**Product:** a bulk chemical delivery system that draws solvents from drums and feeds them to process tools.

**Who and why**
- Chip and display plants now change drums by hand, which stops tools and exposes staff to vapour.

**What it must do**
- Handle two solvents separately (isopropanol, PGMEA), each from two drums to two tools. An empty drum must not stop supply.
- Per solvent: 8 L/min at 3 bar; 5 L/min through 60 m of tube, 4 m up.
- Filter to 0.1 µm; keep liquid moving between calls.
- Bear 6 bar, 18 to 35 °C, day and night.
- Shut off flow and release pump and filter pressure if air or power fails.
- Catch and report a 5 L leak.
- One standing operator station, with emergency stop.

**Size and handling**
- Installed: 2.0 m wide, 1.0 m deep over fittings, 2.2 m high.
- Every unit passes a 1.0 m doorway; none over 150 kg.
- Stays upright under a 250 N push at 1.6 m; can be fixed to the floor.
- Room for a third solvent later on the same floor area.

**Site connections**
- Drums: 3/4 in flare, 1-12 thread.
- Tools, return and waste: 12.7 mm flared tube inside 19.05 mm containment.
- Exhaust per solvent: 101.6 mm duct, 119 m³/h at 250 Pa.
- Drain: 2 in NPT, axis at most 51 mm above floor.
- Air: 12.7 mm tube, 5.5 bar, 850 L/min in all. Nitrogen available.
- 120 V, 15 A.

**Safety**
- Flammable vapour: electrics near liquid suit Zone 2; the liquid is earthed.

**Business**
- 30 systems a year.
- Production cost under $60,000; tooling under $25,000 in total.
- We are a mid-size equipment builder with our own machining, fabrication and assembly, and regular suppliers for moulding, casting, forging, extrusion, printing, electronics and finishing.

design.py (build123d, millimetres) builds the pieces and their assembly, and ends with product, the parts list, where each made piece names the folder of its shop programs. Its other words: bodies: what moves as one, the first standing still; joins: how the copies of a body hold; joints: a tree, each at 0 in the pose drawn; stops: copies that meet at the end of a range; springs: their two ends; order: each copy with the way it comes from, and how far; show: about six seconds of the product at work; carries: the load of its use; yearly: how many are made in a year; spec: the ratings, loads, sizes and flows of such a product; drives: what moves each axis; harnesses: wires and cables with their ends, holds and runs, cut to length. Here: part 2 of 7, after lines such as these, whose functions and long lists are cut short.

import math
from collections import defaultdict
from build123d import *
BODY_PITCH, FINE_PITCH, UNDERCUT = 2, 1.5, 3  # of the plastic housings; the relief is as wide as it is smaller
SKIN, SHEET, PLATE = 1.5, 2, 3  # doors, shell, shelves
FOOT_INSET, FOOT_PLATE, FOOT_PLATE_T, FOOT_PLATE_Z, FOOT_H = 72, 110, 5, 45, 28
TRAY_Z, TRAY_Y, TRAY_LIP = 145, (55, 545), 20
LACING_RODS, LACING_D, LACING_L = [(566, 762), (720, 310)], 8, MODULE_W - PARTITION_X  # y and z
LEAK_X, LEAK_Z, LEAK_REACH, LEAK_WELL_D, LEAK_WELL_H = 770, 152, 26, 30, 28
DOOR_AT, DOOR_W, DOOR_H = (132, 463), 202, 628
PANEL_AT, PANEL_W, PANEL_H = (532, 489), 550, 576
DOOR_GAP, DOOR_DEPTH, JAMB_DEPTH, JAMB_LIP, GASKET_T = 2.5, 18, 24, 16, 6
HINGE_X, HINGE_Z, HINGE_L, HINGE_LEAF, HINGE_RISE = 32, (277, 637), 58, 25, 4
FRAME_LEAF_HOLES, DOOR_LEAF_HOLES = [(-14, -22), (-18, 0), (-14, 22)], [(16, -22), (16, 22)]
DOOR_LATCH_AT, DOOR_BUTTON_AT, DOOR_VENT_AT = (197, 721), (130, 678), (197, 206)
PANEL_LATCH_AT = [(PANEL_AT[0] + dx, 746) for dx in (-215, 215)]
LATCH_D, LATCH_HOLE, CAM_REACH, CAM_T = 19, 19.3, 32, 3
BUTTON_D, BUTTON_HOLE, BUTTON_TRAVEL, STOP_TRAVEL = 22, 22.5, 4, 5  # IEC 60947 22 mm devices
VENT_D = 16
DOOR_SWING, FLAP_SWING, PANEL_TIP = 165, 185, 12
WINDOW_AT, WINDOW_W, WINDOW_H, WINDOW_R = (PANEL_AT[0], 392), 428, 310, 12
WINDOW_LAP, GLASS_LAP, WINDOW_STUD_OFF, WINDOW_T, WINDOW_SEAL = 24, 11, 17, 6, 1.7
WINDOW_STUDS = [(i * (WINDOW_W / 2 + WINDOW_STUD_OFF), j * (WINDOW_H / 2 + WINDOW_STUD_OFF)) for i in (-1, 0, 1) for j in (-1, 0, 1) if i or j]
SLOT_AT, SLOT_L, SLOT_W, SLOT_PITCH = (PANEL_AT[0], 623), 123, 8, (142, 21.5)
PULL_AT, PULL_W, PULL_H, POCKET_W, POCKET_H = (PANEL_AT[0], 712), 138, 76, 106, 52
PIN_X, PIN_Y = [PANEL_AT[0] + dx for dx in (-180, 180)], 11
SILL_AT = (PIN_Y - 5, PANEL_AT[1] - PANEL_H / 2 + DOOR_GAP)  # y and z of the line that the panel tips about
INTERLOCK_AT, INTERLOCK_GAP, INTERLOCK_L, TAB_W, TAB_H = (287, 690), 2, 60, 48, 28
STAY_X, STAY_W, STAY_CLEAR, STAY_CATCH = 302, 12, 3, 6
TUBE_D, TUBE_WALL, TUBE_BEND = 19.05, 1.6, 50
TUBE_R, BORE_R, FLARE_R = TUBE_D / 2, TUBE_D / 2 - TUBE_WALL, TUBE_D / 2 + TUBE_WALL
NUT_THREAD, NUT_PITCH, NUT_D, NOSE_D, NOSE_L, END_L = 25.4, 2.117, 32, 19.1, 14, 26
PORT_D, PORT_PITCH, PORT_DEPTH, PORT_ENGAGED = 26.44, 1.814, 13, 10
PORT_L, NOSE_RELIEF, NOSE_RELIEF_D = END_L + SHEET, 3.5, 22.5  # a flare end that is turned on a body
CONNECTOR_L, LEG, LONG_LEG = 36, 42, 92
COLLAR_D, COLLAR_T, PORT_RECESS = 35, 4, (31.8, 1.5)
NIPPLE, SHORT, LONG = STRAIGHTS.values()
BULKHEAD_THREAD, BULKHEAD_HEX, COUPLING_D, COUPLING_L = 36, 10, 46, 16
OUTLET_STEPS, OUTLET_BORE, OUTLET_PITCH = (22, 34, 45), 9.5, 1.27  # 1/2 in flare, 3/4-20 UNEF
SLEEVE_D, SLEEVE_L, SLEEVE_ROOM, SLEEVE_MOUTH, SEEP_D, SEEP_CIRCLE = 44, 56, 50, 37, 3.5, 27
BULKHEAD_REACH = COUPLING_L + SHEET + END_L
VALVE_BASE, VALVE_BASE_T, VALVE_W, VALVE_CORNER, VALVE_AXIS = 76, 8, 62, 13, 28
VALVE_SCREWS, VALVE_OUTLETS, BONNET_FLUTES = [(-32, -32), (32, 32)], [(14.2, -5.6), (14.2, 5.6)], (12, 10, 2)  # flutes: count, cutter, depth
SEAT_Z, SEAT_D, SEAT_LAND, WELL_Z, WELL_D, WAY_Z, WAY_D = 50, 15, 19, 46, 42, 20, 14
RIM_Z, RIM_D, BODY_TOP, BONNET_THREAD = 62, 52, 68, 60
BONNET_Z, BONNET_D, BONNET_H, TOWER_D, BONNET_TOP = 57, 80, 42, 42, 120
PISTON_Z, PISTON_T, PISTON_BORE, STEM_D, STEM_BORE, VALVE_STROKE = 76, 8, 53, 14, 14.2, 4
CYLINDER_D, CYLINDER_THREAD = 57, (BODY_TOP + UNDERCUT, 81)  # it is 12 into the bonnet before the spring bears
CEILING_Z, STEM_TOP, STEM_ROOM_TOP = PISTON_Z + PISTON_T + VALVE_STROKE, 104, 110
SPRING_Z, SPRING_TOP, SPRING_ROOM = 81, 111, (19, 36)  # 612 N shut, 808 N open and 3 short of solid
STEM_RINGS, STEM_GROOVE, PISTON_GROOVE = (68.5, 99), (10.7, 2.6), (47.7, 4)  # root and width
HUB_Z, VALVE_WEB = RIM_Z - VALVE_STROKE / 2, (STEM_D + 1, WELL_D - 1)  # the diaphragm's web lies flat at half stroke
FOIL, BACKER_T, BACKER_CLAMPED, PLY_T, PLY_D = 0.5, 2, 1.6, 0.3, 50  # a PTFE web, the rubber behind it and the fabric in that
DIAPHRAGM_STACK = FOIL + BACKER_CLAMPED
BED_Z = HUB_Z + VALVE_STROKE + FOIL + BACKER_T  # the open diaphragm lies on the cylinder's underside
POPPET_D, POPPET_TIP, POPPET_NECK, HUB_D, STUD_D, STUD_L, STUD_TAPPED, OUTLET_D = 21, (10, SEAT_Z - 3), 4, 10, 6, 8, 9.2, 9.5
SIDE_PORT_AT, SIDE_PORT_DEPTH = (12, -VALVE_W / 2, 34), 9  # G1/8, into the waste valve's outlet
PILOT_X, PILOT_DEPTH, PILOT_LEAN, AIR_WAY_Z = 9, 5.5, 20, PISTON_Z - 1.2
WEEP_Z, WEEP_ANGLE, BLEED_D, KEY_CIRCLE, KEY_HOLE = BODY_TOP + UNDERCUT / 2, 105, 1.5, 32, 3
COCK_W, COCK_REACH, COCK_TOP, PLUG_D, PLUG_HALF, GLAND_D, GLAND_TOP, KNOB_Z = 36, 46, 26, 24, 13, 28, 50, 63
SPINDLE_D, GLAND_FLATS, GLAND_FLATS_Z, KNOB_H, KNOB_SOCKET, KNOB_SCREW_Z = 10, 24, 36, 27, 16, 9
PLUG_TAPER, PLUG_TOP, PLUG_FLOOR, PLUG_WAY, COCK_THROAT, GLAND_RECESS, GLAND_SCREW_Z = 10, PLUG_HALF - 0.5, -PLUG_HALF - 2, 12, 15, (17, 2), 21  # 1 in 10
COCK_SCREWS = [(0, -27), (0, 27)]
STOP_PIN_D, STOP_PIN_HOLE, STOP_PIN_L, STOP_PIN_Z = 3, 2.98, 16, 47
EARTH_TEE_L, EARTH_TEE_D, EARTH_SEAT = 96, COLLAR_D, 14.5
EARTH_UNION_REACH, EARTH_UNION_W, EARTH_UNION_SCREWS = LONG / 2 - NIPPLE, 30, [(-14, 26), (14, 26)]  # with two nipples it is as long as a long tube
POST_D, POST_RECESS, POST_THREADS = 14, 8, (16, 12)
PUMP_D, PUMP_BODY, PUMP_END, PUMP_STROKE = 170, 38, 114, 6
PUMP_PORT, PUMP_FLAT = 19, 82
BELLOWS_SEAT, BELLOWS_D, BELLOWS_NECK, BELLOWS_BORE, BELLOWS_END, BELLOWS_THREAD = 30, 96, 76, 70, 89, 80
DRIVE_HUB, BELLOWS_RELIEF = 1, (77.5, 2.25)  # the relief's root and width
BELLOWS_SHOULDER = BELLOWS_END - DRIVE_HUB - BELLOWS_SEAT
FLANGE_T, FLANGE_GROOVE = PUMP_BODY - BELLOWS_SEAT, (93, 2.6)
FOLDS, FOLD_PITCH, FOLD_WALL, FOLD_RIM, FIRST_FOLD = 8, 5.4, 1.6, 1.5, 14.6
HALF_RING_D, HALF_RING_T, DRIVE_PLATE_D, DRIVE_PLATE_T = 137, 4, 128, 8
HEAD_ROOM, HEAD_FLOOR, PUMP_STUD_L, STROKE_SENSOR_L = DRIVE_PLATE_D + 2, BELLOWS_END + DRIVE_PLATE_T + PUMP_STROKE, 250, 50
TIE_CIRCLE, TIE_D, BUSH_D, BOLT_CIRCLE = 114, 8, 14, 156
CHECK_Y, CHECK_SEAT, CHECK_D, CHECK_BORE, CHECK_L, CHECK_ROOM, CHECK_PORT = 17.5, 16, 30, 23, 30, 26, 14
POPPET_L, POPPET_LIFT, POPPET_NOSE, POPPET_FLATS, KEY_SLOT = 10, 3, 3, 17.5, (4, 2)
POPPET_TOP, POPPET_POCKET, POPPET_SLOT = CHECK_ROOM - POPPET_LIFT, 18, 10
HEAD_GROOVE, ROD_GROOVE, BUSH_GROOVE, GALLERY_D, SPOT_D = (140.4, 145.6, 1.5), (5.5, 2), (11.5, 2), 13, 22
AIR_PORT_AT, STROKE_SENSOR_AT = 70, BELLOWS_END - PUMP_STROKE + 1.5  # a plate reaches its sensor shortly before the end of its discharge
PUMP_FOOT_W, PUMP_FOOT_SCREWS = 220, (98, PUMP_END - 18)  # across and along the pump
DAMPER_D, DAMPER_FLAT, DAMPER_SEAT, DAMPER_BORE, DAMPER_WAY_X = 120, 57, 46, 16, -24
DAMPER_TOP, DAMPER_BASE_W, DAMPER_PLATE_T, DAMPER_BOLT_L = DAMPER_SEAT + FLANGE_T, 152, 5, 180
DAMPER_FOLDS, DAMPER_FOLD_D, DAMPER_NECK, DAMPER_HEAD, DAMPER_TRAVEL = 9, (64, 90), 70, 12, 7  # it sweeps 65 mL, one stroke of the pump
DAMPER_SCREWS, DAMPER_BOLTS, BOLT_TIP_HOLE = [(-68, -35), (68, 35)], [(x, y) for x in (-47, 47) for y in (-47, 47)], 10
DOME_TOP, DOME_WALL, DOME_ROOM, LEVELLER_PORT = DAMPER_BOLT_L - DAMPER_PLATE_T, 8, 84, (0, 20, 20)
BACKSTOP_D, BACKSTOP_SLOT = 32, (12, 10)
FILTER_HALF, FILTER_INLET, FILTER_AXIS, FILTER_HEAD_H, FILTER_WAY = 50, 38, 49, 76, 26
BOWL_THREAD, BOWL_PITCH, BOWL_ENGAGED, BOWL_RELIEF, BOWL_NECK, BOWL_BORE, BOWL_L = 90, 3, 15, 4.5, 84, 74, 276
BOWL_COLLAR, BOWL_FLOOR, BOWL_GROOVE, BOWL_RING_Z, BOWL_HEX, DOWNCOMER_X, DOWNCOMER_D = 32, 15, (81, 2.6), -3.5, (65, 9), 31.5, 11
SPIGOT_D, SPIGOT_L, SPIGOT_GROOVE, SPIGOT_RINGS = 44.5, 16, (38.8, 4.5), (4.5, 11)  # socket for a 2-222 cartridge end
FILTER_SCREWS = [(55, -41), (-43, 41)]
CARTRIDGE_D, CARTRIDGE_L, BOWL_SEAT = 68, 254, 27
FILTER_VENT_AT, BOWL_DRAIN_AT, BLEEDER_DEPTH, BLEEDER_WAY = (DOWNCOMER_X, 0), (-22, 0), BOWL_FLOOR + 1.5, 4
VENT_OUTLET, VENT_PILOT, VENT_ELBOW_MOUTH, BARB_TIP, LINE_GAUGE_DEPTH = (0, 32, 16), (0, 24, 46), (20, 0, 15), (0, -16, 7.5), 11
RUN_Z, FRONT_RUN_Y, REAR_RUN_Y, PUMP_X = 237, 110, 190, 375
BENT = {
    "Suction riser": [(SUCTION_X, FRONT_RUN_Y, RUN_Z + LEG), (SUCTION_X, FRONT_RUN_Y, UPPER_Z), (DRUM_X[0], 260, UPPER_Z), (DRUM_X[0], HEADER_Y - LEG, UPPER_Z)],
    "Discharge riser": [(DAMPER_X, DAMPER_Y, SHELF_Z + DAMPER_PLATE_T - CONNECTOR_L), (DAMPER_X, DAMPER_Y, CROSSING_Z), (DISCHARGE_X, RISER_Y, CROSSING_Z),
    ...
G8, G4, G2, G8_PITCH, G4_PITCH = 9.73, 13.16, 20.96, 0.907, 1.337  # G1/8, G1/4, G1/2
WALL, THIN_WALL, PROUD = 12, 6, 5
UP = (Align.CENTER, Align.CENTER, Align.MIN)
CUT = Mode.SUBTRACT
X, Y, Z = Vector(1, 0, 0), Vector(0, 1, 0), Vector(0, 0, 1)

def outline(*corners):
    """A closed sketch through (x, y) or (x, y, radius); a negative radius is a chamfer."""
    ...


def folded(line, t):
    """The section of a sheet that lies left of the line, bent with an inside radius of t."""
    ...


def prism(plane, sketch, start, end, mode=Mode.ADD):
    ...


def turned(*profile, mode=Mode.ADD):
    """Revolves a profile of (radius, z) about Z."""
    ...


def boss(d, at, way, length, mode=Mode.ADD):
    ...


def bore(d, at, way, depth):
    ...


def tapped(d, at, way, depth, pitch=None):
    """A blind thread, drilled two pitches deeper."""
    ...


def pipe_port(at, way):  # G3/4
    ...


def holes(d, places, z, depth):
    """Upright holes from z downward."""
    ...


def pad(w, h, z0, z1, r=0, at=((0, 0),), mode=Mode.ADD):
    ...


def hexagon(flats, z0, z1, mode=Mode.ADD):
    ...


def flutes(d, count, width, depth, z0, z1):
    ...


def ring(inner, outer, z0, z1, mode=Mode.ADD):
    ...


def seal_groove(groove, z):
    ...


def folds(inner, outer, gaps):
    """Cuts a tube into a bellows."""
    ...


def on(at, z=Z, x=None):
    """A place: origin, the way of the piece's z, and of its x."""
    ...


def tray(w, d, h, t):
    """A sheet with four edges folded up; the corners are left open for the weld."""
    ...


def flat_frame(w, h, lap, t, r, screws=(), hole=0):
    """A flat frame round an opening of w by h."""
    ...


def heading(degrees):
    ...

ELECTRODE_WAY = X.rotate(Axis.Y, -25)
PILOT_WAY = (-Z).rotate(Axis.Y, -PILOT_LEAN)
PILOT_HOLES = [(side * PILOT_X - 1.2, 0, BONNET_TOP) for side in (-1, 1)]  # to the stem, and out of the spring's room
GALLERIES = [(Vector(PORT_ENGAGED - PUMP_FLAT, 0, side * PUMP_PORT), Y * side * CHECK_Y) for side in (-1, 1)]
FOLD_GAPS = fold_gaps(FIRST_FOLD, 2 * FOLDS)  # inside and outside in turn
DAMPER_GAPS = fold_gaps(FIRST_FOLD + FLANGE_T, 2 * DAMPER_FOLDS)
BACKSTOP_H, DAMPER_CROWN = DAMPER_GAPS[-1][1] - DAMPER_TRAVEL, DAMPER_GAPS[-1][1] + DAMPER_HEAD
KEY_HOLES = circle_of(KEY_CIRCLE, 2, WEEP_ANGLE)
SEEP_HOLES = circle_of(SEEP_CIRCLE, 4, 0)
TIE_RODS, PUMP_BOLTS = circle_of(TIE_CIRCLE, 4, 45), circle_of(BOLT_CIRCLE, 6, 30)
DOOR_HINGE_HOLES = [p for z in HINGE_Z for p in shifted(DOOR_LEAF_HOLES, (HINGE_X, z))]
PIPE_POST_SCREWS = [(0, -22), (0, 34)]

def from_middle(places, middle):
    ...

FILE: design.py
def make_leak_bracket():
    with BuildPart() as part:
        prism(Plane.YZ, folded([(-LEAK_REACH - 16, 0), (0, 0), (0, 30)], PLATE), -16, 16)
        holes(12, [(0, -LEAK_REACH)], PLATE, PLATE)
    return part.part


def make_lacing_rod():  # hoses and cables are tied to it
    with BuildPart() as part:
        Cylinder(LACING_D / 2, LACING_L, align=UP)
    return part.part


# Door and access panel, their faces on z = 0 and their edges toward -z

def door_pan(w, h):
    with Locations(on((0, 0, 0), -Z)):
        add(tray(w - 2 * DOOR_GAP, h - 2 * DOOR_GAP, DOOR_DEPTH, SKIN))


def make_door():
    with BuildPart() as part:
        door_pan(DOOR_W, DOOR_H)
        for d, places in ((5.4, DOOR_HINGE_HOLES), (LATCH_HOLE, [DOOR_LATCH_AT]), (BUTTON_HOLE, [DOOR_BUTTON_AT]), (VENT_D + 0.3, [DOOR_VENT_AT])):
            holes(d, from_middle(places, DOOR_AT), 0, SKIN)
    return part.part


def make_access_panel():
    window, slots, pull = from_middle([WINDOW_AT, SLOT_AT, PULL_AT], PANEL_AT)
    with BuildPart() as part:
        door_pan(PANEL_W, PANEL_H)
        with BuildSketch():
            with Locations(window):
                RectangleRounded(WINDOW_W, WINDOW_H, WINDOW_R)
            with Locations(slots), GridLocations(*SLOT_PITCH, 3, 4):
                SlotOverall(SLOT_L, SLOT_W)
            with Locations(pull):
                RectangleRounded(POCKET_W + 2.3, POCKET_H + 2.3, 11)
            with Locations(*from_middle(PANEL_LATCH_AT, PANEL_AT)):
                Circle(LATCH_HOLE / 2)
        extrude(amount=-SKIN, mode=CUT)
        for x in PIN_X:
            bore(7, (x - PANEL_AT[0], DOOR_GAP - PANEL_H / 2, -PIN_Y), Y, SKIN)
    return part.part


def make_panel_stay():
    """A hook that catches the jamb's tab as the panel tips, and clears it once the panel is lifted; about the sill"""
    top, root = INTERLOCK_AT[1] + TAB_H / 2 - SILL_AT[1], SKIN - SILL_AT[0]
    tip, arm = Vector(JAMB_DEPTH - SILL_AT[0], top - STAY_CATCH).rotate(Axis.Z, -PANEL_TIP), top + STAY_CLEAR
    throat = tip.X + (arm - tip.Y) * math.tan(math.radians(PANEL_TIP))
    with BuildPart() as part:
        extrude(outline((root, arm), (throat, arm, 2), (tip.X, tip.Y), (throat + STAY_W, tip.Y, 6), (throat + STAY_W, arm + STAY_W, 6), (root, arm + STAY_W)), amount=PLATE)
    return part.part


def make_door_gasket():
    return flat_frame(DOOR_W - 2 * JAMB_LIP, DOOR_H - 2 * JAMB_LIP, JAMB_LIP - SHEET, GASKET_T, 4)


def make_panel_gasket():
    return flat_frame(PANEL_W - 2 * JAMB_LIP, PANEL_H - 2 * JAMB_LIP, JAMB_LIP - SHEET, GASKET_T, 4)


def make_window_gasket():
    return flat_frame(WINDOW_W, WINDOW_H, WINDOW_LAP, 2, WINDOW_R, WINDOW_STUDS, 6)


def make_window_frame():
    return flat_frame(WINDOW_W, WINDOW_H, WINDOW_LAP, SKIN, WINDOW_R, WINDOW_STUDS, 4.5)


def make_window_spacer():  # lies round the glass, under the nuts
    rebate = GLASS_LAP + 0.5
    return flat_frame(WINDOW_W + 2 * rebate, WINDOW_H + 2 * rebate, WINDOW_LAP - rebate, WINDOW_T, WINDOW_R, WINDOW_STUDS, 4.5)


def make_window():
    with BuildPart() as part:
        pad(WINDOW_W + 2 * GLASS_LAP, WINDOW_H + 2 * GLASS_LAP, 0, WINDOW_T, WINDOW_R)
    return part.part


def make_sign(w, h, t=0.5):
    with BuildPart() as part:
        pad(w, h, 0, t, 2)
    return part.part


def make_pull():
    with BuildPart() as part:
        pad(PULL_W, PULL_H, 0, 2, 3)
        chamfer(part.edges().group_by(Axis.Z)[-1], 1.2)
        pad(POCKET_W + 2, POCKET_H + 2, -16, 0, 11)
        pad(POCKET_W, POCKET_H, -15, 2, 10, mode=CUT)
        fillet(part.edges().filter_by_position(Axis.Z, -15.1, -14.9), 7)
        pad(POCKET_W - 14, 9, 0.5, 2, at=[(0, POCKET_H / 2 - 3.5)])  # finger lip
        for side in (-1, 1):
            wall = side * (POCKET_H / 2 + 1)
            prism(Plane.YZ, outline((wall, -SKIN), (wall + side * 0.7, -SKIN), (wall, -7)), -30, 30)  # barb
    return part.part


def hinge_leaf(side, length, width, t, rise, knuckles):
    """One leaf of a surface hinge whose pin runs along y; the frame's leaf (side -1) carries the pin."""
    pitch = length / knuckles
    with BuildPart() as part:
        pad(width - 0.8, length, 0, t, 1.5, [(side * (width + 0.8) / 2, 0)])
        boss(2 * rise - 0.6, (0, -length / 2, rise), Y, length)
        for k in range(side < 0, knuckles, 2):
            pad(2 * rise + 1, pitch + 0.2, 0, 2 * rise, at=[(0, (k + 0.5) * pitch - length / 2)], mode=CUT)
        if side < 0:
            boss(4, (0, -length / 2, rise), Y, length)
        else:
            bore(4.1, (0, -length / 2, rise), Y, length)
    return part.part


def make_hinge_leaf(side):
    with BuildPart() as part:
        add(hinge_leaf(side, HINGE_L, HINGE_LEAF, SKIN, HINGE_RISE, 5))
        holes(4.5, FRAME_LEAF_HOLES if side < 0 else DOOR_LEAF_HOLES, SKIN, SKIN)
    return part.part


def make_latch_housing(flange):
    with BuildPart() as part:
        turned((6.05, 0.1 - JAMB_DEPTH), (LATCH_D / 2, 0.1 - JAMB_DEPTH), (LATCH_D / 2, 0), (flange / 2, 0), (flange / 2, 2), (flange / 2 - 2.5, 5), (8.1, 5), (8.1, 1), (6.05, 1))
    return part.part


def latch_spindle():
    turned((0, -JAMB_DEPTH), (6, -JAMB_DEPTH), (6, 1), (8, 1), (8, 6, 0.8), (0, 6))
    pad(8, 8, 0.2 - JAMB_DEPTH - CAM_T, -JAMB_DEPTH)
    bore(5, (0, 0, -JAMB_DEPTH - CAM_T), Z, 12)


def make_slotted_spindle():
    with BuildPart() as part:
        latch_spindle()
        pad(13, 2, 3, 6, mode=CUT)
    return part.part


def make_wing_spindle():
    with BuildPart() as part:
        latch_spindle()
        turned((0, 6), (7, 6), (7, 17, 4), (0, 17))
        prism(Plane.XZ, outline((-7, 6), (7, 6), (19, 10, 2), (19, 19, 3), (-19, 19, 3), (-19, 10, 2)), -2.5, 2.5)
    return part.part


def make_knob_spindle():
    with BuildPart() as part:
        latch_spindle()
        turned((0, 5.5), (10, 5.5), (10, 15, 3), (0, 15))
        prism(Plane.XZ, outline((-9, 10), (16, 10, 1.5), (16, 21, 3), (-9, 21, 4)), -2.5, 2.5)
    return part.part


def make_latch_cam():
    with BuildPart() as part:
        pad(CAM_REACH + 9, 18, 0, CAM_T, 6, [((CAM_REACH - 9) / 2, 0)])
        for side in (-1, 1):  # ramps that draw the door in
            prism(Plane.YZ, outline((side * 9, 0.6), (side * 9, CAM_T), (side * 3, CAM_T)), 12, CAM_REACH, CUT)
        prism(Plane.XZ, outline((CAM_REACH, 0.6), (CAM_REACH, CAM_T), (CAM_REACH - 6, CAM_T)), -9, 9, CUT)
        pad(8.05, 8.05, 0, CAM_T, mode=CUT)
    return part.part


def make_vent_plug():
    with BuildPart() as part:
        turned((4, -18), (VENT_D / 2, -18), (VENT_D / 2, 0), (12, 0), (12, 6, 3), (6, 6), (4, 3))
    return part.part


def make_foot_stud():
    with BuildPart() as part:
        turned((0, 15), (4.5, 15), (4.5, FOOT_H), (6, FOOT_H), (6, FOOT_H + 49), (5, FOOT_H + 50), (0, FOOT_H + 50))
        hexagon(17, FOOT_H - 7, FOOT_H)
    return part.part


def make_foot_base():
    with BuildPart() as part:
        turned((0, 0), (25, 0), (25, 4, 1.5), (13.5, 11.5), (11.5, 15), (0, 15))
    return part.part


# Tubes and fittings. A flared end has its origin where the plain tube ends; the fitting lies toward -z.

def flare():
    with BuildPart() as part:
        turned((BORE_R, 0), (BORE_R, -1), (TUBE_R, -3), (TUBE_R, 1 - NOSE_L), (FLARE_R, 1 - NOSE_L), (FLARE_R, -2), (TUBE_R, 0))
    return part.part


def flare_nose(length):
    """A fitting's end, before it is bored."""
    with BuildPart() as part:
        turned((0, -1), (BORE_R, -1), (NOSE_D / 2, -3), (NOSE_D / 2, -NOSE_L), (NUT_THREAD / 2, -NOSE_L), (NUT_THREAD / 2, -END_L), (13.5, -END_L), (13.5, -length), (0, -length))
    return part.part


def tube_ends(points):
    points = [Vector(p) for p in points]
    return [on(end, (inner - end).normalized()) for end, inner in (points[:2], points[:-3:-1])]


def turned_nose():
    """A flare end with a relief behind its thread, before it is bored."""
    crest, neck = NUT_THREAD / 2, NOSE_RELIEF_D / 2
    with BuildPart() as part:
        turned((0, -1.5), (BORE_R + 0.4, -1.5), (NOSE_D / 2, -3), (NOSE_D / 2, -NOSE_L), (crest, -NOSE_L, -1.4), (crest, NOSE_RELIEF - PORT_L), (neck, NOSE_RELIEF - PORT_L), (neck, -PORT_L), (0, -PORT_L))
    return part.part


def flared_tube(points):
    points = [Vector(p) - Vector(points[0]) for p in points]
    with BuildPart() as part:
        with BuildLine():
            FilletPolyline(*points, radius=TUBE_BEND) if len(points) > 2 else Line(*points)
        with BuildSketch(Plane(tube_ends(points)[0])):
            Circle(TUBE_R)
            Circle(BORE_R, mode=CUT)
        sweep()
        with Locations(*tube_ends(points)):
            add(flare())
    return part.part


def make_nipple_tube():
    return flared_tube([(0, 0, 0), (0, 0, NIPPLE)])


def make_short_tube():
    return flared_tube([(0, 0, 0), (0, 0, SHORT)])


def make_long_tube():
    return flared_tube([(0, 0, 0), (0, 0, LONG)])


def make_suction_riser():
    return flared_tube(BENT["Suction riser"])


def make_discharge_riser():
    return flared_tube(BENT["Discharge riser"])


def make_filter_feed():
    return flared_tube(BENT["Filter feed"])


def make_waste_branch():
    return flared_tube(BENT["Waste branch"])


def make_waste_riser():
    return flared_tube(BENT["Waste riser"])


def make_flare_nut(mouth, back):
    with BuildPart() as part:
        turned((TUBE_R + 0.16, back), (TUBE_R + 0.16, -0.2), (FLARE_R + 0.16, -2.2), (FLARE_R + 0.16, 1 - NOSE_L), (NUT_THREAD / 2, 1 - NOSE_L),
               (NUT_THREAD / 2, mouth), (NUT_D / 2, mouth), (NUT_D / 2, back, -2))
        flutes(NUT_D, 6, 6, 1, mouth + 4, back)
    return part.part


def make_connector():
    with BuildPart() as part:
        add(flare_nose(END_L + 8))
        hexagon(29, -END_L - 8, -END_L)
        boss(COLLAR_D, -Z * CONNECTOR_L, Z, COLLAR_T)
        ring(PORT_D, PORT_RECESS[0], -CONNECTOR_L, PORT_RECESS[1] - CONNECTOR_L, CUT)
        boss(PORT_D, -Z * CONNECTOR_L, -Z, PORT_ENGAGED)
        Hole(BORE_R)
    return part.part


def fitting(*legs):
    with BuildPart() as part:
        Box(28, 28, 28)
        fillet(part.edges(), 9)
        for way, length in legs:
            with Locations(on(way * length, way)):
                add(flare_nose(length - 14))
            boss(24, way * 4, way, 10)
        for way, length in legs:
            bore(2 * BORE_R, (0, 0, 0), way, length)
        Box(16, 16, 16, mode=CUT)  # where the cores meet
    return part.part


def make_elbow():
    return fitting((Z, LEG), (X, LEG))


def make_long_elbow():
    return fitting((Z, LEG), (X, LONG_LEG))


def make_tee():
    return fitting((Z, LEG), (-Z, LEG), (X, LEG))


def bulkhead_shank():
    """From the inner flare to the hexagon; z = 0 is the coupling's outer face."""
    crest = BULKHEAD_THREAD / 2
    with Locations(on((0, 0, -BULKHEAD_REACH), -Z)):
        add(turned_nose())
    turned((0, -COUPLING_L), (crest, -COUPLING_L, -1.4), (crest, -UNDERCUT), (crest - UNDERCUT / 2, -UNDERCUT), (crest - UNDERCUT / 2, 0), (0, 0))
    hexagon(COUPLING_D, 0, BULKHEAD_HEX)


def make_drum_bulkhead():  # 3/4 in flare, 1-12 UNF
    with BuildPart() as part:
        bulkhead_shank()
        with Locations((0, 0, BULKHEAD_HEX + PORT_L)):
            add(turned_nose())
        Hole(BORE_R)
    return part.part


def make_outlet_bulkhead():  # 1/2 in flare, 3/4-20 UNEF, inside a thread for the containment
    crest, neck, (first, second, tip) = BULKHEAD_THREAD / 2, (BULKHEAD_THREAD - UNDERCUT) / 2, OUTLET_STEPS
    with BuildPart() as part:
        bulkhead_shank()
        turned((0, BULKHEAD_HEX), (neck, BULKHEAD_HEX), (neck, BULKHEAD_HEX + UNDERCUT), (crest, BULKHEAD_HEX + UNDERCUT), (crest, first, -1.4), (TUBE_R - 1, first),
               (TUBE_R - 1, first + UNDERCUT), (TUBE_R, first + UNDERCUT), (TUBE_R, second, -1), (6.35, second), (6.35, tip - 2), (5.1, tip), (0, tip))
        Hole(OUTLET_BORE / 2)
        bore(2 * BORE_R, (0, 0, 0), -Z, BULKHEAD_REACH)
        holes(SEEP_D, SEEP_HOLES, first, first + COUPLING_L)  # the containment drains into the wet bay
    return part.part


def make_containment_sleeve():  # the 3/4 in outer tube is flared onto it, 1-12 UNF
    crest, core, mouth = BULKHEAD_THREAD / 2, (BULKHEAD_THREAD - BODY_PITCH) / 2, SLEEVE_MOUTH / 2
    with BuildPart() as part:
        turned((mouth, 0), (SLEEVE_D / 2, 0, -0.5), (SLEEVE_D / 2, SLEEVE_L, -4), (0, SLEEVE_L), (0, SLEEVE_ROOM), (core, SLEEVE_ROOM, -2), (core, COUPLING_L),
               (crest, COUPLING_L), (crest, UNDERCUT), (mouth, UNDERCUT))
        with Locations((0, 0, SLEEVE_L + PORT_L)):
            add(turned_nose())
        Hole(BORE_R)
    return part.part


def make_earthing_tee():
    with BuildPart() as part:
        boss(EARTH_TEE_D, (-EARTH_TEE_L / 2, 0, 0), X, EARTH_TEE_L)
        chamfer(part.edges().filter_by(GeomType.CIRCLE), 0.5)
        bore(2 * BORE_R, (-EARTH_TEE_L / 2, 0, 0), X, EARTH_TEE_L)
        for way in (X, -X):
            pipe_port(way * (EARTH_TEE_L / 2), -way)
        pad(24, EARTH_TEE_D, EARTH_SEAT, EARTH_TEE_D, mode=CUT)
        bore(G8, (0, 0, 0), Z, EARTH_SEAT)
    return part.part


def make_earthing_gland():
    with BuildPart() as part:
        boss(G8, (0, 0, -6), Z, 24)
        hexagon(16, 0, 6)
        for d, start, length in ((9, -5, 16), (14, 8, 12), (5, 20, 16), (10, 34, 18)):
            boss(d, Z * 15 + ELECTRODE_WAY * start, ELECTRODE_WAY, length)
    return part.part


def make_earthing_union():  # its bore earths the filtered liquid by way of the valve shelf
    reach, w = EARTH_UNION_REACH, EARTH_UNION_W
    with BuildPart() as part:
        pad(2 * (reach - PORT_L), w + 20, -VALVE_AXIS, VALVE_BASE_T - VALVE_AXIS, at=[(0, 10)])
        pad(2 * (reach - PORT_L), w, -VALVE_AXIS, w / 2)
        with Locations(on(X * reach, X), on(-X * reach, -X)):
            add(turned_nose())
        bore(2 * BORE_R, -X * reach, X, 2 * reach)
        holes(5.5, EARTH_UNION_SCREWS, VALVE_BASE_T - VALVE_AXIS, VALVE_BASE_T)
    return part.part


def make_pipe_post():
    """It cradles a union's nut, which turns and slides in it."""
    rise, back = RUN_Z - TRAY_Z, NUT_D / 2 + 9
    with BuildPart() as part:
        prism(Plane.YZ, outline((-29, 0), (41, 0), (41, 8), (back, 8, 3.5), (back, rise + 30, 3), (-9, rise + 30, 3), (-9, 8, 3.5), (-29, 8)), -WALL / 2, WALL / 2)
        with BuildSketch(Plane.YZ), Locations((-10, rise)):
            SlotCenterToCenter(20, NUT_D + 0.2)
        extrude(amount=WALL / 2, both=True, mode=CUT)
        holes(5.5, PIPE_POST_SCREWS, 8, 8)
    return part.part


def stud_post(top):
    """It screws onto a weld stud of the tray."""
    turned((0, 1), (POST_RECESS / 2, 1), (POST_RECESS / 2, 0), (POST_D / 2, 0), (POST_D / 2, top), (0, top))
    tapped(6, (0, 0, 0), Z, POST_THREADS[0])


def make_valve_post():
    top = RUN_Z - VALVE_AXIS - TRAY_Z
    with BuildPart() as part:
        stud_post(top)
        tapped(5, (0, 0, top), -Z, POST_THREADS[1])
    return part.part


def make_tee_post():
    with BuildPart() as part:
        stud_post(RUN_Z - EARTH_TEE_D / 2 - TRAY_Z)
    return part.part


# Diaphragm valve: in from -x under the seat, out to +x

def make_valve_body():
    with BuildPart() as part:
        pad(VALVE_BASE, VALVE_BASE, 0, VALVE_BASE_T, 6)
        pad(VALVE_W, VALVE_W, VALVE_BASE_T, WELL_Z, VALVE_CORNER)
        turned((WELL_D / 2, WELL_Z), (BONNET_THREAD / 2, WELL_Z), (BONNET_THREAD / 2, BODY_TOP, -1.4), (RIM_D / 2 + 0.1, BODY_TOP), (RIM_D / 2 + 0.1, RIM_Z), (WELL_D / 2, RIM_Z))
        boss(SEAT_LAND, (0, 0, WELL_Z), Z, SEAT_Z - WELL_Z)
        for way in (X, -X):
            pipe_port(way * (VALVE_W / 2) + Z * VALVE_AXIS, -way)
        bore(WAY_D, (0, 0, VALVE_AXIS), -X, VALVE_W / 2)
        holes(SEAT_D, [(0, 0)], SEAT_Z, SEAT_Z - WAY_Z)
        holes(OUTLET_D, VALVE_OUTLETS, WELL_Z, WELL_Z - VALVE_AXIS + 4)
        holes(5.5, VALVE_SCREWS + [(-x, y) for x, y in VALVE_SCREWS], VALVE_BASE_T, VALVE_BASE_T)
    return part.part


def make_waste_valve_body():  # the filter's vent joins its outlet
    with BuildPart() as part:
        add(make_valve_body())
        tapped(G8, SIDE_PORT_AT, Y, SIDE_PORT_DEPTH, G8_PITCH)
        bore(BLEEDER_WAY, SIDE_PORT_AT, Y, VALVE_W / 2 + VALVE_OUTLETS[0][1])
    return part.part


def make_supply_valve_body():  # a bleed past its seat lets the pump's line down with the filter
    with BuildPart() as part:
        add(make_valve_body())
        bore(BLEED_D, (0, 0, WAY_Z + 2), X, VALVE_W / 2)
    return part.part


def valve_dish(hole, d, low, high):
    """A layer between two heights above the diaphragm's wet side: flat at hub and rim, and dished toward the seat between them."""
    (inner, outer), hub = (d / 2 for d in VALVE_WEB), HUB_Z - RIM_Z
    mitre = math.tan(math.atan2(-hub, outer - inner) / 2)
    under, over = ([(hole / 2, hub + z), (inner - mitre * z, hub + z), (outer - mitre * z, z), (d / 2, z)] for z in (low, high))
    with BuildPart() as part:
        turned(*under, *over[::-1])
    return part.part


def make_valve_diaphragm():  # in one with its poppet, so that nothing pierces it
    seat, hub, tip, neck = SEAT_Z - RIM_Z, HUB_Z - RIM_Z, POPPET_TIP[1] - RIM_Z, STEM_D / 2
    with BuildPart() as part:
        turned((0, tip), (POPPET_TIP[0] / 2, tip), (neck, seat), (POPPET_D / 2, seat), (POPPET_D / 2, hub - POPPET_NECK), (neck, hub - POPPET_NECK), (neck, hub + FOIL), (0, hub + FOIL))
        add(valve_dish(STEM_D, RIM_D, 0, FOIL))
        tapped(STUD_D, Z * (hub + FOIL), -Z, STUD_TAPPED)
    return part.part


def make_backer_ply():  # woven polyester
    return valve_dish(HUB_D + 0.2, PLY_D, FOIL + (BACKER_T - PLY_T) / 2, FOIL + (BACKER_T + PLY_T) / 2)


def make_valve_backer():  # cured round its ply, it bears the pressure behind the PTFE
    with BuildPart() as part:
        add(valve_dish(HUB_D + 0.2, RIM_D, FOIL, FOIL + BACKER_T))
        add(make_backer_ply(), mode=CUT)
    return part.part


def make_valve_cylinder():
    """Screwed into the bonnet, it keeps the spring captive; its shoulder lands on the body and sets the rim's squeeze"""
    r, wall, crest, foot, floor = PISTON_BORE / 2, CYLINDER_D / 2, BONNET_THREAD / 2, RIM_Z + DIAPHRAGM_STACK, PISTON_Z - 1
    low, high = CYLINDER_THREAD
    with BuildPart() as part:
        turned((WELL_D / 2, foot), (RIM_D / 2, foot), (RIM_D / 2, BODY_TOP), (wall, BODY_TOP), (wall, low), (crest, low, -1.2), (crest, high, -1.2), (wall, high),
               (wall, CEILING_Z, -0.2), (r + 0.4, CEILING_Z), (r, CEILING_Z - 1.5), (r, floor), (STEM_BORE / 2, floor, -0.8), (STEM_BORE / 2, BED_Z), (VALVE_WEB[0] / 2 + 0.5, BED_Z),
               (VALVE_WEB[1] / 2, RIM_Z + FOIL + BACKER_T))
        holes(KEY_HOLE, KEY_HOLES, low, low - foot)  # for a pin spanner
        bore(BLEED_D, (*KEY_HOLES[0], WEEP_Z), heading(WEEP_ANGLE), RIM_D)  # vents the diaphragm's back
    return part.part


def make_valve_piston():  # the pilot air comes down its stem
    r, stem, stud, foot, top = PISTON_BORE / 2 - 0.1, STEM_D / 2, STUD_D / 2, HUB_Z + DIAPHRAGM_STACK, PISTON_Z + PISTON_T
    spigot = HUB_Z + FOIL  # it bears on the poppet, and sets the backer's squeeze
    with BuildPart() as part:
        turned((0, spigot - STUD_L), (stud, spigot - STUD_L, -0.7), (stud, spigot), (HUB_D / 2, spigot), (HUB_D / 2, foot), (stem, foot, 0.5), (stem, PISTON_Z),
               (r, PISTON_Z), (r, top), (stem, top), (stem, STEM_TOP, -1), (0, STEM_TOP))
        ring(STUD_D - 1.3, STEM_D, spigot - 1.5, spigot, CUT)
        ring(*SPRING_ROOM, SPRING_Z, top, CUT)
        seal_groove(PISTON_GROOVE, PISTON_Z + PISTON_T / 2)
        for z in STEM_RINGS:
            seal_groove(STEM_GROOVE, z)
        holes(3, [(0, 0)], STEM_TOP, STEM_TOP - AIR_WAY_Z + 1.2)
        bore(2, Z * AIR_WAY_Z, X, STEM_D)
    return part.part


def make_valve_bonnet():
    shoulder, crest, stem = BONNET_Z + BONNET_H, BONNET_THREAD / 2, STEM_BORE / 2
    room, relief = CYLINDER_D / 2 + 0.1, CYLINDER_THREAD[1]
    with BuildPart() as part:
        turned((crest, BONNET_Z), (BONNET_D / 2, BONNET_Z, 2), (BONNET_D / 2, shoulder, 5), (TOWER_D / 2, shoulder), (TOWER_D / 2, BONNET_TOP, 2), (0, BONNET_TOP),
               (0, STEM_ROOM_TOP), (stem, STEM_ROOM_TOP), (stem, CEILING_Z, -0.8), (room, CEILING_Z), (room, relief), (crest, relief))
        ring(RIM_D, BONNET_THREAD + 0.5, relief, relief + UNDERCUT, CUT)
        ring(*SPRING_ROOM, CEILING_Z, SPRING_TOP, CUT)
        flutes(BONNET_D, *BONNET_FLUTES, BONNET_Z, shoulder)
        for side, mouth in zip((-1, 1), PILOT_HOLES):
            tapped(5, (side * PILOT_X, 0, BONNET_TOP), -Z, PILOT_DEPTH)
            bore(BLEED_D, mouth, PILOT_WAY, 14)
        bore(BLEED_D, Z * WEEP_Z, heading(WEEP_ANGLE), BONNET_D)
    return part.part


# Hand valve, about its bore: a taper plug that its O-ring presses into the seat

def plug_cone(z):
    return (PLUG_D - (PLUG_HALF - z) / PLUG_TAPER) / 2, z


def make_hand_valve_body():
    with BuildPart() as part:
        pad(COCK_W, 68, -VALVE_AXIS, VALVE_BASE_T - VALVE_AXIS)
        pad(COCK_W, COCK_W + 2, -VALVE_AXIS, COCK_TOP)
        with Locations(on(X * COCK_REACH, X), on(-X * COCK_REACH, -X)):
            add(turned_nose())
        for way in (X, -X):
            bore(PLUG_WAY, (0, 0, 0), way, COCK_THROAT)
            bore(2 * BORE_R, way * COCK_THROAT, way, COCK_REACH)
        turned((0, PLUG_FLOOR), plug_cone(PLUG_FLOOR), plug_cone(PLUG_HALF), (0, PLUG_HALF), mode=CUT)
        bore(4, Z * GLAND_SCREW_Z, Y, COCK_W)  # locks the gland
        tapped(GLAND_D, Z * COCK_TOP, -Z, COCK_TOP - PLUG_HALF - 2 * FINE_PITCH, FINE_PITCH)
        holes(5.5, COCK_SCREWS, VALVE_BASE_T - VALVE_AXIS, VALVE_BASE_T)
    return part.part


def make_hand_valve_plug():
    stem, top = SPINDLE_D / 2 - 0.05, KNOB_Z + KNOB_SOCKET
    with BuildPart() as part:
        turned((0, -PLUG_HALF), plug_cone(-PLUG_HALF), plug_cone(PLUG_TOP), (stem, PLUG_TOP), (stem, top, -1), (0, top))
        bore(PLUG_WAY, -X * PLUG_D, X, 2 * PLUG_D)
        bore(STOP_PIN_HOLE, (-SPINDLE_D / 2, 0, STOP_PIN_Z), X, SPINDLE_D)
        pad(4, SPINDLE_D, KNOB_Z + 2, top, at=[(6, 0)], mode=CUT)  # flat for the knob's set screw
    return part.part


def make_hand_valve_gland():
    crest, nose = GLAND_D / 2, GLAND_D / 2 - 1
    with BuildPart() as part:
        turned((SPINDLE_D / 2, PLUG_HALF), (nose, PLUG_HALF), (nose, PLUG_HALF + 4), (crest, PLUG_HALF + 5), (crest, GLAND_TOP, 2), (SPINDLE_D / 2, GLAND_TOP))
        bore(GLAND_RECESS[0], Z * PLUG_HALF, Z, GLAND_RECESS[1])
        pad(GLAND_D, 4, GLAND_FLATS_Z, GLAND_TOP, at=[(0, side * (GLAND_FLATS / 2 + 2)) for side in (-1, 1)], mode=CUT)
        with Locations((-STOP_PIN_D / 2, -STOP_PIN_D / 2, STOP_PIN_Z - 2)):
            Box(GLAND_D, GLAND_D, GLAND_D, align=Align.MIN, mode=CUT)  # the stop pin's quarter turn
    return part.part


def make_hand_valve_knob():
    with BuildPart() as part:
        turned((SPINDLE_D / 2, 0), (GLAND_D / 2, 0, 4), (GLAND_D / 2, KNOB_H, 9), (0, KNOB_H), (0, KNOB_SOCKET), (SPINDLE_D / 2, KNOB_SOCKET))
        bore(4, Z * KNOB_SCREW_Z, X, GLAND_D / 2)
    return part.part


# Pump, about its axis z: ports toward -x, +y is up

def make_pump_body():
    seat = BELLOWS_D / 2 + 0.05
    recess = [(0, BELLOWS_SEAT), (seat, BELLOWS_SEAT), (seat, PUMP_BODY - 1.5), (seat + 0.6, PUMP_BODY), (0, PUMP_BODY)]  # with a lead-in for the flange's O-ring
    with BuildPart() as part:
        Cylinder(PUMP_D / 2, 2 * PUMP_BODY)
        pad(10, PUMP_D, -PUMP_BODY, PUMP_BODY, at=[(-PUMP_FLAT - 5, 0)], mode=CUT)
        for side, (port, passage) in zip((-1, 1), GALLERIES):  # suction low and left, discharge high and right
            turned(*[(r, side * z) for r, z in recess], mode=CUT)
            for y in (-CHECK_Y, CHECK_Y):
                tapped(CHECK_D, (0, y, side * BELLOWS_SEAT), -Z * side, BELLOWS_SEAT - CHECK_SEAT - 2 * FINE_PITCH, FINE_PITCH)
            pipe_port((-PUMP_FLAT, 0, side * PUMP_PORT), X)
            bore(GALLERY_D, port, passage - port, (passage - port).length)
        holes(CHECK_PORT, [(0, -CHECK_Y), (0, CHECK_Y)], CHECK_SEAT, 2 * CHECK_SEAT)
        holes(BUSH_D, TIE_RODS, PUMP_BODY, 2 * PUMP_BODY)
        holes(6.6, PUMP_BOLTS, PUMP_BODY, 2 * PUMP_BODY)
    return part.part


def make_pump_head():
    room, seat, step = HEAD_ROOM / 2, HALF_RING_D / 2 + 0.1, PUMP_BODY + HALF_RING_T
    with BuildPart() as part:
        turned((seat, PUMP_BODY), (PUMP_D / 2, PUMP_BODY), (PUMP_D / 2, PUMP_END, 1), (0, PUMP_END), (0, HEAD_FLOOR), (room, HEAD_FLOOR, 2), (room, step), (seat, step))
        ring(*HEAD_GROOVE[:2], PUMP_BODY, PUMP_BODY + HEAD_GROOVE[2], CUT)
        holes(6.6, PUMP_BOLTS, PUMP_END, PUMP_END)
        for d, at, way in ((G4, AIR_PORT_AT, -X), (8, STROKE_SENSOR_AT, X)):
            bore(d, Z * at, way, PUMP_D)
            bore(SPOT_D, Z * at + way * PUMP_FLAT, way, 5)
    return part.part

def make_bellows():  # turned from PTFE; its head screws into the drive plate
    inner, outer, neck, crest = BELLOWS_BORE / 2, BELLOWS_D / 2, BELLOWS_NECK / 2, BELLOWS_THREAD / 2
    end, first, last = BELLOWS_SHOULDER, FIRST_FOLD - FOLD_WALL, FOLD_GAPS[-1][1]
    top, (root, relief) = end + DRIVE_HUB + DRIVE_PLATE_T - 0.2, BELLOWS_RELIEF
    with BuildPart() as part:
        turned((inner, 0), (outer, 0, -0.5), (outer, FLANGE_T), (neck, FLANGE_T), (neck, first), (outer, first), (outer, end), (crest, end), (crest, top, -1), (0, top), (0, last), (inner, last))
        seal_groove(FLANGE_GROOVE, FLANGE_T / 2)
        ring(root, BELLOWS_D, end, end + relief, CUT)
        folds(BELLOWS_BORE, BELLOWS_D, FOLD_GAPS)
    return part.part


def make_half_ring():  # two trap a bellows' flange
    with BuildPart() as part:
        with BuildSketch():
            Circle(HALF_RING_D / 2)
            Circle(BELLOWS_NECK / 2 + 0.2, mode=CUT)
            with Locations((0, 0.15)):
                Rectangle(PUMP_D, PUMP_D, align=(Align.CENTER, Align.MIN), mode=Mode.INTERSECT)
        extrude(amount=HALF_RING_T)
        holes(TIE_D + 1, TIE_RODS[:2], HALF_RING_T, HALF_RING_T)
    return part.part


def make_drive_plate():
    crest, hub, rim = BELLOWS_THREAD / 2, BELLOWS_D / 2, DRIVE_PLATE_D / 2
    with BuildPart() as part:
        turned((crest, -DRIVE_HUB), (hub, -DRIVE_HUB), (hub, 0), (rim, 0), (rim, DRIVE_PLATE_T, -1.2), (crest, DRIVE_PLATE_T))
        with Locations(*[(x, y, DRIVE_PLATE_T) for x, y in TIE_RODS]):
            CounterSinkHole(5.5 / 2, 11.2 / 2, counter_sink_angle=90)
    return part.part


def make_tie_rod():
    with BuildPart() as part:
        Cylinder(TIE_D / 2 - 0.03, 2 * BELLOWS_END)
        chamfer(part.edges().filter_by(GeomType.CIRCLE), 0.3)
        seal_groove(ROD_GROOVE, 0)
        for way in (Z, -Z):
            tapped(5, way * BELLOWS_END, -way, 10)
    return part.part


def make_rod_bush():
    inner, outer = TIE_D / 2, BUSH_D / 2 - 0.03
    with BuildPart() as part:
        turned((inner, -PUMP_BODY), (outer, -PUMP_BODY), (outer, PUMP_BODY, -0.5), (inner, PUMP_BODY))
        seal_groove(BUSH_GROOVE, 0)
    return part.part


def make_check_case():
    crest, nose = CHECK_D / 2, CHECK_D / 2 - 1
    with BuildPart() as part:
        turned((CHECK_BORE / 2, 0), (nose, 0), (nose, 4), (crest, 5), (crest, CHECK_L, 1), (CHECK_PORT / 2, CHECK_L), (CHECK_PORT / 2, CHECK_ROOM), (CHECK_BORE / 2, CHECK_ROOM))
        pad(CHECK_D + 1, KEY_SLOT[0], CHECK_L - KEY_SLOT[1], CHECK_L, mode=CUT)
    return part.part


def make_check_poppet():  # liquid passes its four flats; its four legs hold the spring and end the lift
    r, pocket = CHECK_BORE / 2 - 0.1, POPPET_POCKET / 2
    with BuildPart() as part:
        turned((0, -POPPET_NOSE), (4, -POPPET_NOSE), (6.5, 0), (r, 0), (r, POPPET_TOP), (pocket, POPPET_TOP), (pocket, POPPET_L), (0, POPPET_L))
        pad(POPPET_FLATS, POPPET_FLATS, -POPPET_NOSE, POPPET_TOP, mode=Mode.INTERSECT)
        for slot in ((CHECK_BORE, POPPET_SLOT), (POPPET_SLOT, CHECK_BORE)):
            pad(*slot, POPPET_L, POPPET_TOP, mode=CUT)
    return part.part


def make_pump_foot():
    floor = TRAY_Z - RUN_Z
    with BuildPart() as part:
        prism(Plane.YZ, folded([(-26, PLATE), (floor, PLATE), (floor, -30)], PLATE), -PUMP_FOOT_W / 2, PUMP_FOOT_W / 2)
        for side in (-1, 1):
            prism(Plane.XY, outline((side * PUMP_FOOT_W / 2, floor + 16), (side * PUMP_FOOT_W / 2, -26), (side * 78, -26)), 0, PLATE, CUT)
            bore(5.5, (side * PUMP_FOOT_SCREWS[0], floor, PUMP_FOOT_SCREWS[1] - PUMP_END), Y, PLATE)
        holes(6.6, [PUMP_BOLTS[3], PUMP_BOLTS[5]], PLATE, PLATE)
        pad(26, 40, -10, PLATE, 4, [(0, floor + 7)], CUT)  # clears the lowest nut
    return part.part


# Pulsation damper: in from below, out to -x. A levelling valve feeds or bleeds the air cushion, and so keeps the bellows at mid travel

def make_damper_base():
    with BuildPart() as part:
        pad(DAMPER_BASE_W, DAMPER_D, 0, DAMPER_PLATE_T, 8)
        for d, places in ((48, [(0, 0)]), (8, DAMPER_BOLTS), (5.5, DAMPER_SCREWS)):
            holes(d, places, DAMPER_PLATE_T, DAMPER_PLATE_T)
    return part.part


def make_damper_yoke():
    with BuildPart() as part:
        pad(DAMPER_D, DAMPER_D, 0, DAMPER_PLATE_T, 12)
        for d, places in ((32, [(0, 0)]), (9, DAMPER_BOLTS)):
            holes(d, places, DAMPER_PLATE_T, DAMPER_PLATE_T)
    return part.part


def make_damper_body():
    r, seat = DAMPER_D / 2, BELLOWS_D / 2 + 0.05
    with BuildPart() as part:
        turned((0, DAMPER_PLATE_T), (r, DAMPER_PLATE_T), (r, DAMPER_TOP), (seat + 0.6, DAMPER_TOP), (seat, DAMPER_TOP - 1.5), (seat, DAMPER_SEAT), (0, DAMPER_SEAT))
        pad(10, DAMPER_D, 0, DAMPER_TOP, at=[(-DAMPER_FLAT - 5, 0)], mode=CUT)
        Hole(DAMPER_BORE / 2)
        pipe_port(Z * DAMPER_PLATE_T, Z)
        pipe_port(Z * DAMPER_SEAT, -Z)
        pipe_port((-DAMPER_FLAT, 0, VALVE_AXIS), X)
        bore(SEAT_D, (DAMPER_WAY_X, 0, VALVE_AXIS), -X, DAMPER_FLAT)
        holes(WAY_D, [(DAMPER_WAY_X, 0)], DAMPER_SEAT, DAMPER_SEAT - WAY_Z)
    return part.part


def make_damper_bellows():  # its flange has one O-ring for the liquid and one for the air
    (inner, outer), flange, ceiling = (d / 2 for d in DAMPER_FOLD_D), BELLOWS_D / 2, DAMPER_GAPS[-1][1]
    neck, first = DAMPER_NECK / 2, DAMPER_GAPS[0][0] - FOLD_WALL
    with BuildPart() as part:
        turned((inner, 0), (flange, 0, -0.5), (flange, 2 * FLANGE_T, -0.5), (neck, 2 * FLANGE_T), (neck, first), (outer, first), (outer, DAMPER_CROWN),
               (0, DAMPER_CROWN), (0, ceiling), (inner, ceiling))
        for z in (FLANGE_T / 2, 3 * FLANGE_T / 2):
            seal_groove(FLANGE_GROOVE, z)
        folds(*DAMPER_FOLD_D, DAMPER_GAPS)
    return part.part


def make_damper_backstop():  # a standpipe: it flushes the bellows, whose head rests on it without pressure
    way, crest, neck, r, (width, depth) = DAMPER_BORE / 2, PORT_D / 2, (PORT_D - UNDERCUT) / 2, BACKSTOP_D / 2, BACKSTOP_SLOT
    with BuildPart() as part:
        turned((way, -PORT_ENGAGED), (crest, -PORT_ENGAGED, -1.2), (crest, -UNDERCUT), (neck, -UNDERCUT), (neck, 0), (r, 0), (r, BACKSTOP_H, 1), (way, BACKSTOP_H))
        pad(width, BACKSTOP_D + 1, BACKSTOP_H - depth, BACKSTOP_H, mode=CUT)
    return part.part


def make_damper_dome():  # its ledge stops the bellows if the cushion is lost
    r, seat, guide, room = DAMPER_D / 2, BELLOWS_D / 2 + 0.05, DAMPER_FOLD_D[1] / 2 + 1, DOME_ROOM / 2
    clamp, ledge, ceiling = DAMPER_TOP + FLANGE_T, DAMPER_SEAT + DAMPER_CROWN + DAMPER_TRAVEL, DOME_TOP - DOME_WALL
    with BuildPart() as part:
        turned((seat + 0.6, DAMPER_TOP), (r, DAMPER_TOP), (r, DOME_TOP, -0.5), (G4 / 2, DOME_TOP), (G4 / 2, ceiling), (room, ceiling, 6), (room, ledge), (guide, ledge),
               (guide, clamp), (seat, clamp), (seat, DAMPER_TOP + 1.5))
    return part.part


def make_levelling_valve():  # its sprung plunger follows the bellows' head, and stands at mid travel
    with BuildPart() as part:
        boss(5, (0, 0, 0), -Z, DOME_TOP - DAMPER_SEAT - DAMPER_CROWN)
        turned((0, -36), (5, -36), (5, -DOME_WALL), (G4 / 2, -DOME_WALL), (G4 / 2, 8), (14, 8), (14, 32, 2), (0, 32))
        hexagon(19, 0, 8)
        boss(10, LEVELLER_PORT, -Y, 12)
        bore(4, LEVELLER_PORT, -Y, 12)
    return part.part


# Filter: both ports toward +y, the inlet over the room round the cartridge

def make_filter_head():
    with BuildPart() as part:
        pad(116, 2 * FILTER_HALF, 0, FILTER_HEAD_H, 6, [(6, 0)])
        bore(BOWL_THREAD, (0, 0, 0), Z, BOWL_ENGAGED)
        bore(BOWL_THREAD + 0.5, Z * BOWL_ENGAGED, Z, BOWL_RELIEF)
        for d, mouth, floor in ((BOWL_NECK, BOWL_ENGAGED + BOWL_RELIEF, BOWL_SEAT), (SPIGOT_D, BOWL_SEAT, BOWL_SEAT + SPIGOT_L + 0.5)):  # bores for O-rings, with their lead-ins
            turned((0, mouth), (d / 2 + 0.7, mouth), (d / 2, mouth + 1.5), (d / 2, floor), (0, floor), mode=CUT)
        bore(FILTER_WAY, (0, 0, 0), Z, FILTER_AXIS + 9)
        bore(DOWNCOMER_D, X * DOWNCOMER_X, Z, FILTER_AXIS + 8)
        for x in (0, FILTER_INLET):
            pipe_port((x, FILTER_HALF, FILTER_AXIS), -Y)
            bore(SEAT_D, (x, FILTER_HALF, FILTER_AXIS), -Y, FILTER_HALF + 6)
        with Locations(*[(x, y, FILTER_HEAD_H) for x, y in FILTER_SCREWS]):
            CounterBoreHole(5.5 / 2, 5, FILTER_HEAD_H - VALVE_BASE_T)
        tapped(G8, (*FILTER_VENT_AT, FILTER_HEAD_H), -Z, BLEEDER_DEPTH, G8_PITCH)
        holes(BLEEDER_WAY, [FILTER_VENT_AT], FILTER_HEAD_H, FILTER_HEAD_H - FILTER_AXIS)
        tapped(G4, (0, -FILTER_HALF, FILTER_AXIS), Y, LINE_GAUGE_DEPTH, G4_PITCH)
        bore(BLEEDER_WAY, (0, -FILTER_HALF, FILTER_AXIS), Y, FILTER_HALF)
    return part.part


def make_filter_bowl():
    (flats, high), neck, shoulder = BOWL_HEX, BOWL_NECK / 2 - 0.1, BOWL_ENGAGED - BOWL_SEAT
    with BuildPart() as part:
        turned((BOWL_BORE / 2, 0), (neck, 0, -0.5), (neck, shoulder), (BOWL_THREAD / 2, shoulder, -1.8), (BOWL_THREAD / 2, high - BOWL_L, 3), (0, high - BOWL_L),
               (0, BOWL_FLOOR - BOWL_L), (BOWL_BORE / 2, BOWL_FLOOR - BOWL_L, 6))
        hexagon(flats, -BOWL_L, high - BOWL_L)  # for the spanner
        seal_groove(BOWL_GROOVE, BOWL_RING_Z)
        holes(G8, [BOWL_DRAIN_AT], BOWL_FLOOR - BOWL_L, BOWL_FLOOR)
    return part.part


def make_filter_cartridge():  # 2-222 and flat ends
    r = SPIGOT_D / 2 - 0.2
    with BuildPart() as part:
        turned((12, SPIGOT_L), (r, SPIGOT_L, -1), (r, -5), (CARTRIDGE_D / 2, -5, 2), (CARTRIDGE_D / 2, -5 - CARTRIDGE_L, 2), (8, -5 - CARTRIDGE_L),
               (8, BOWL_FLOOR - BOWL_L), (0, BOWL_FLOOR - BOWL_L), (0, 5 - CARTRIDGE_L), (12, 5 - CARTRIDGE_L))
        for z in SPIGOT_RINGS:
            seal_groove(SPIGOT_GROOVE, z)
        for k in range(1, 5):
            bore(12, (-CARTRIDGE_D / 2, 0, -52 * k), X, CARTRIDGE_D)  # the way through the membrane
    return part.part


def make_bleed_valve():  # drains the bowl
    with BuildPart() as part:
        turned((0, -BOWL_FLOOR), (G8 / 2, -BOWL_FLOOR), (G8 / 2, 0), (5, 0), (5, 11), (7, 11), (7, 17, 1), (0, 17))
        hexagon(14, 0, 4)
        boss(4, BARB_TIP, Y, -BARB_TIP[1])
    return part.part
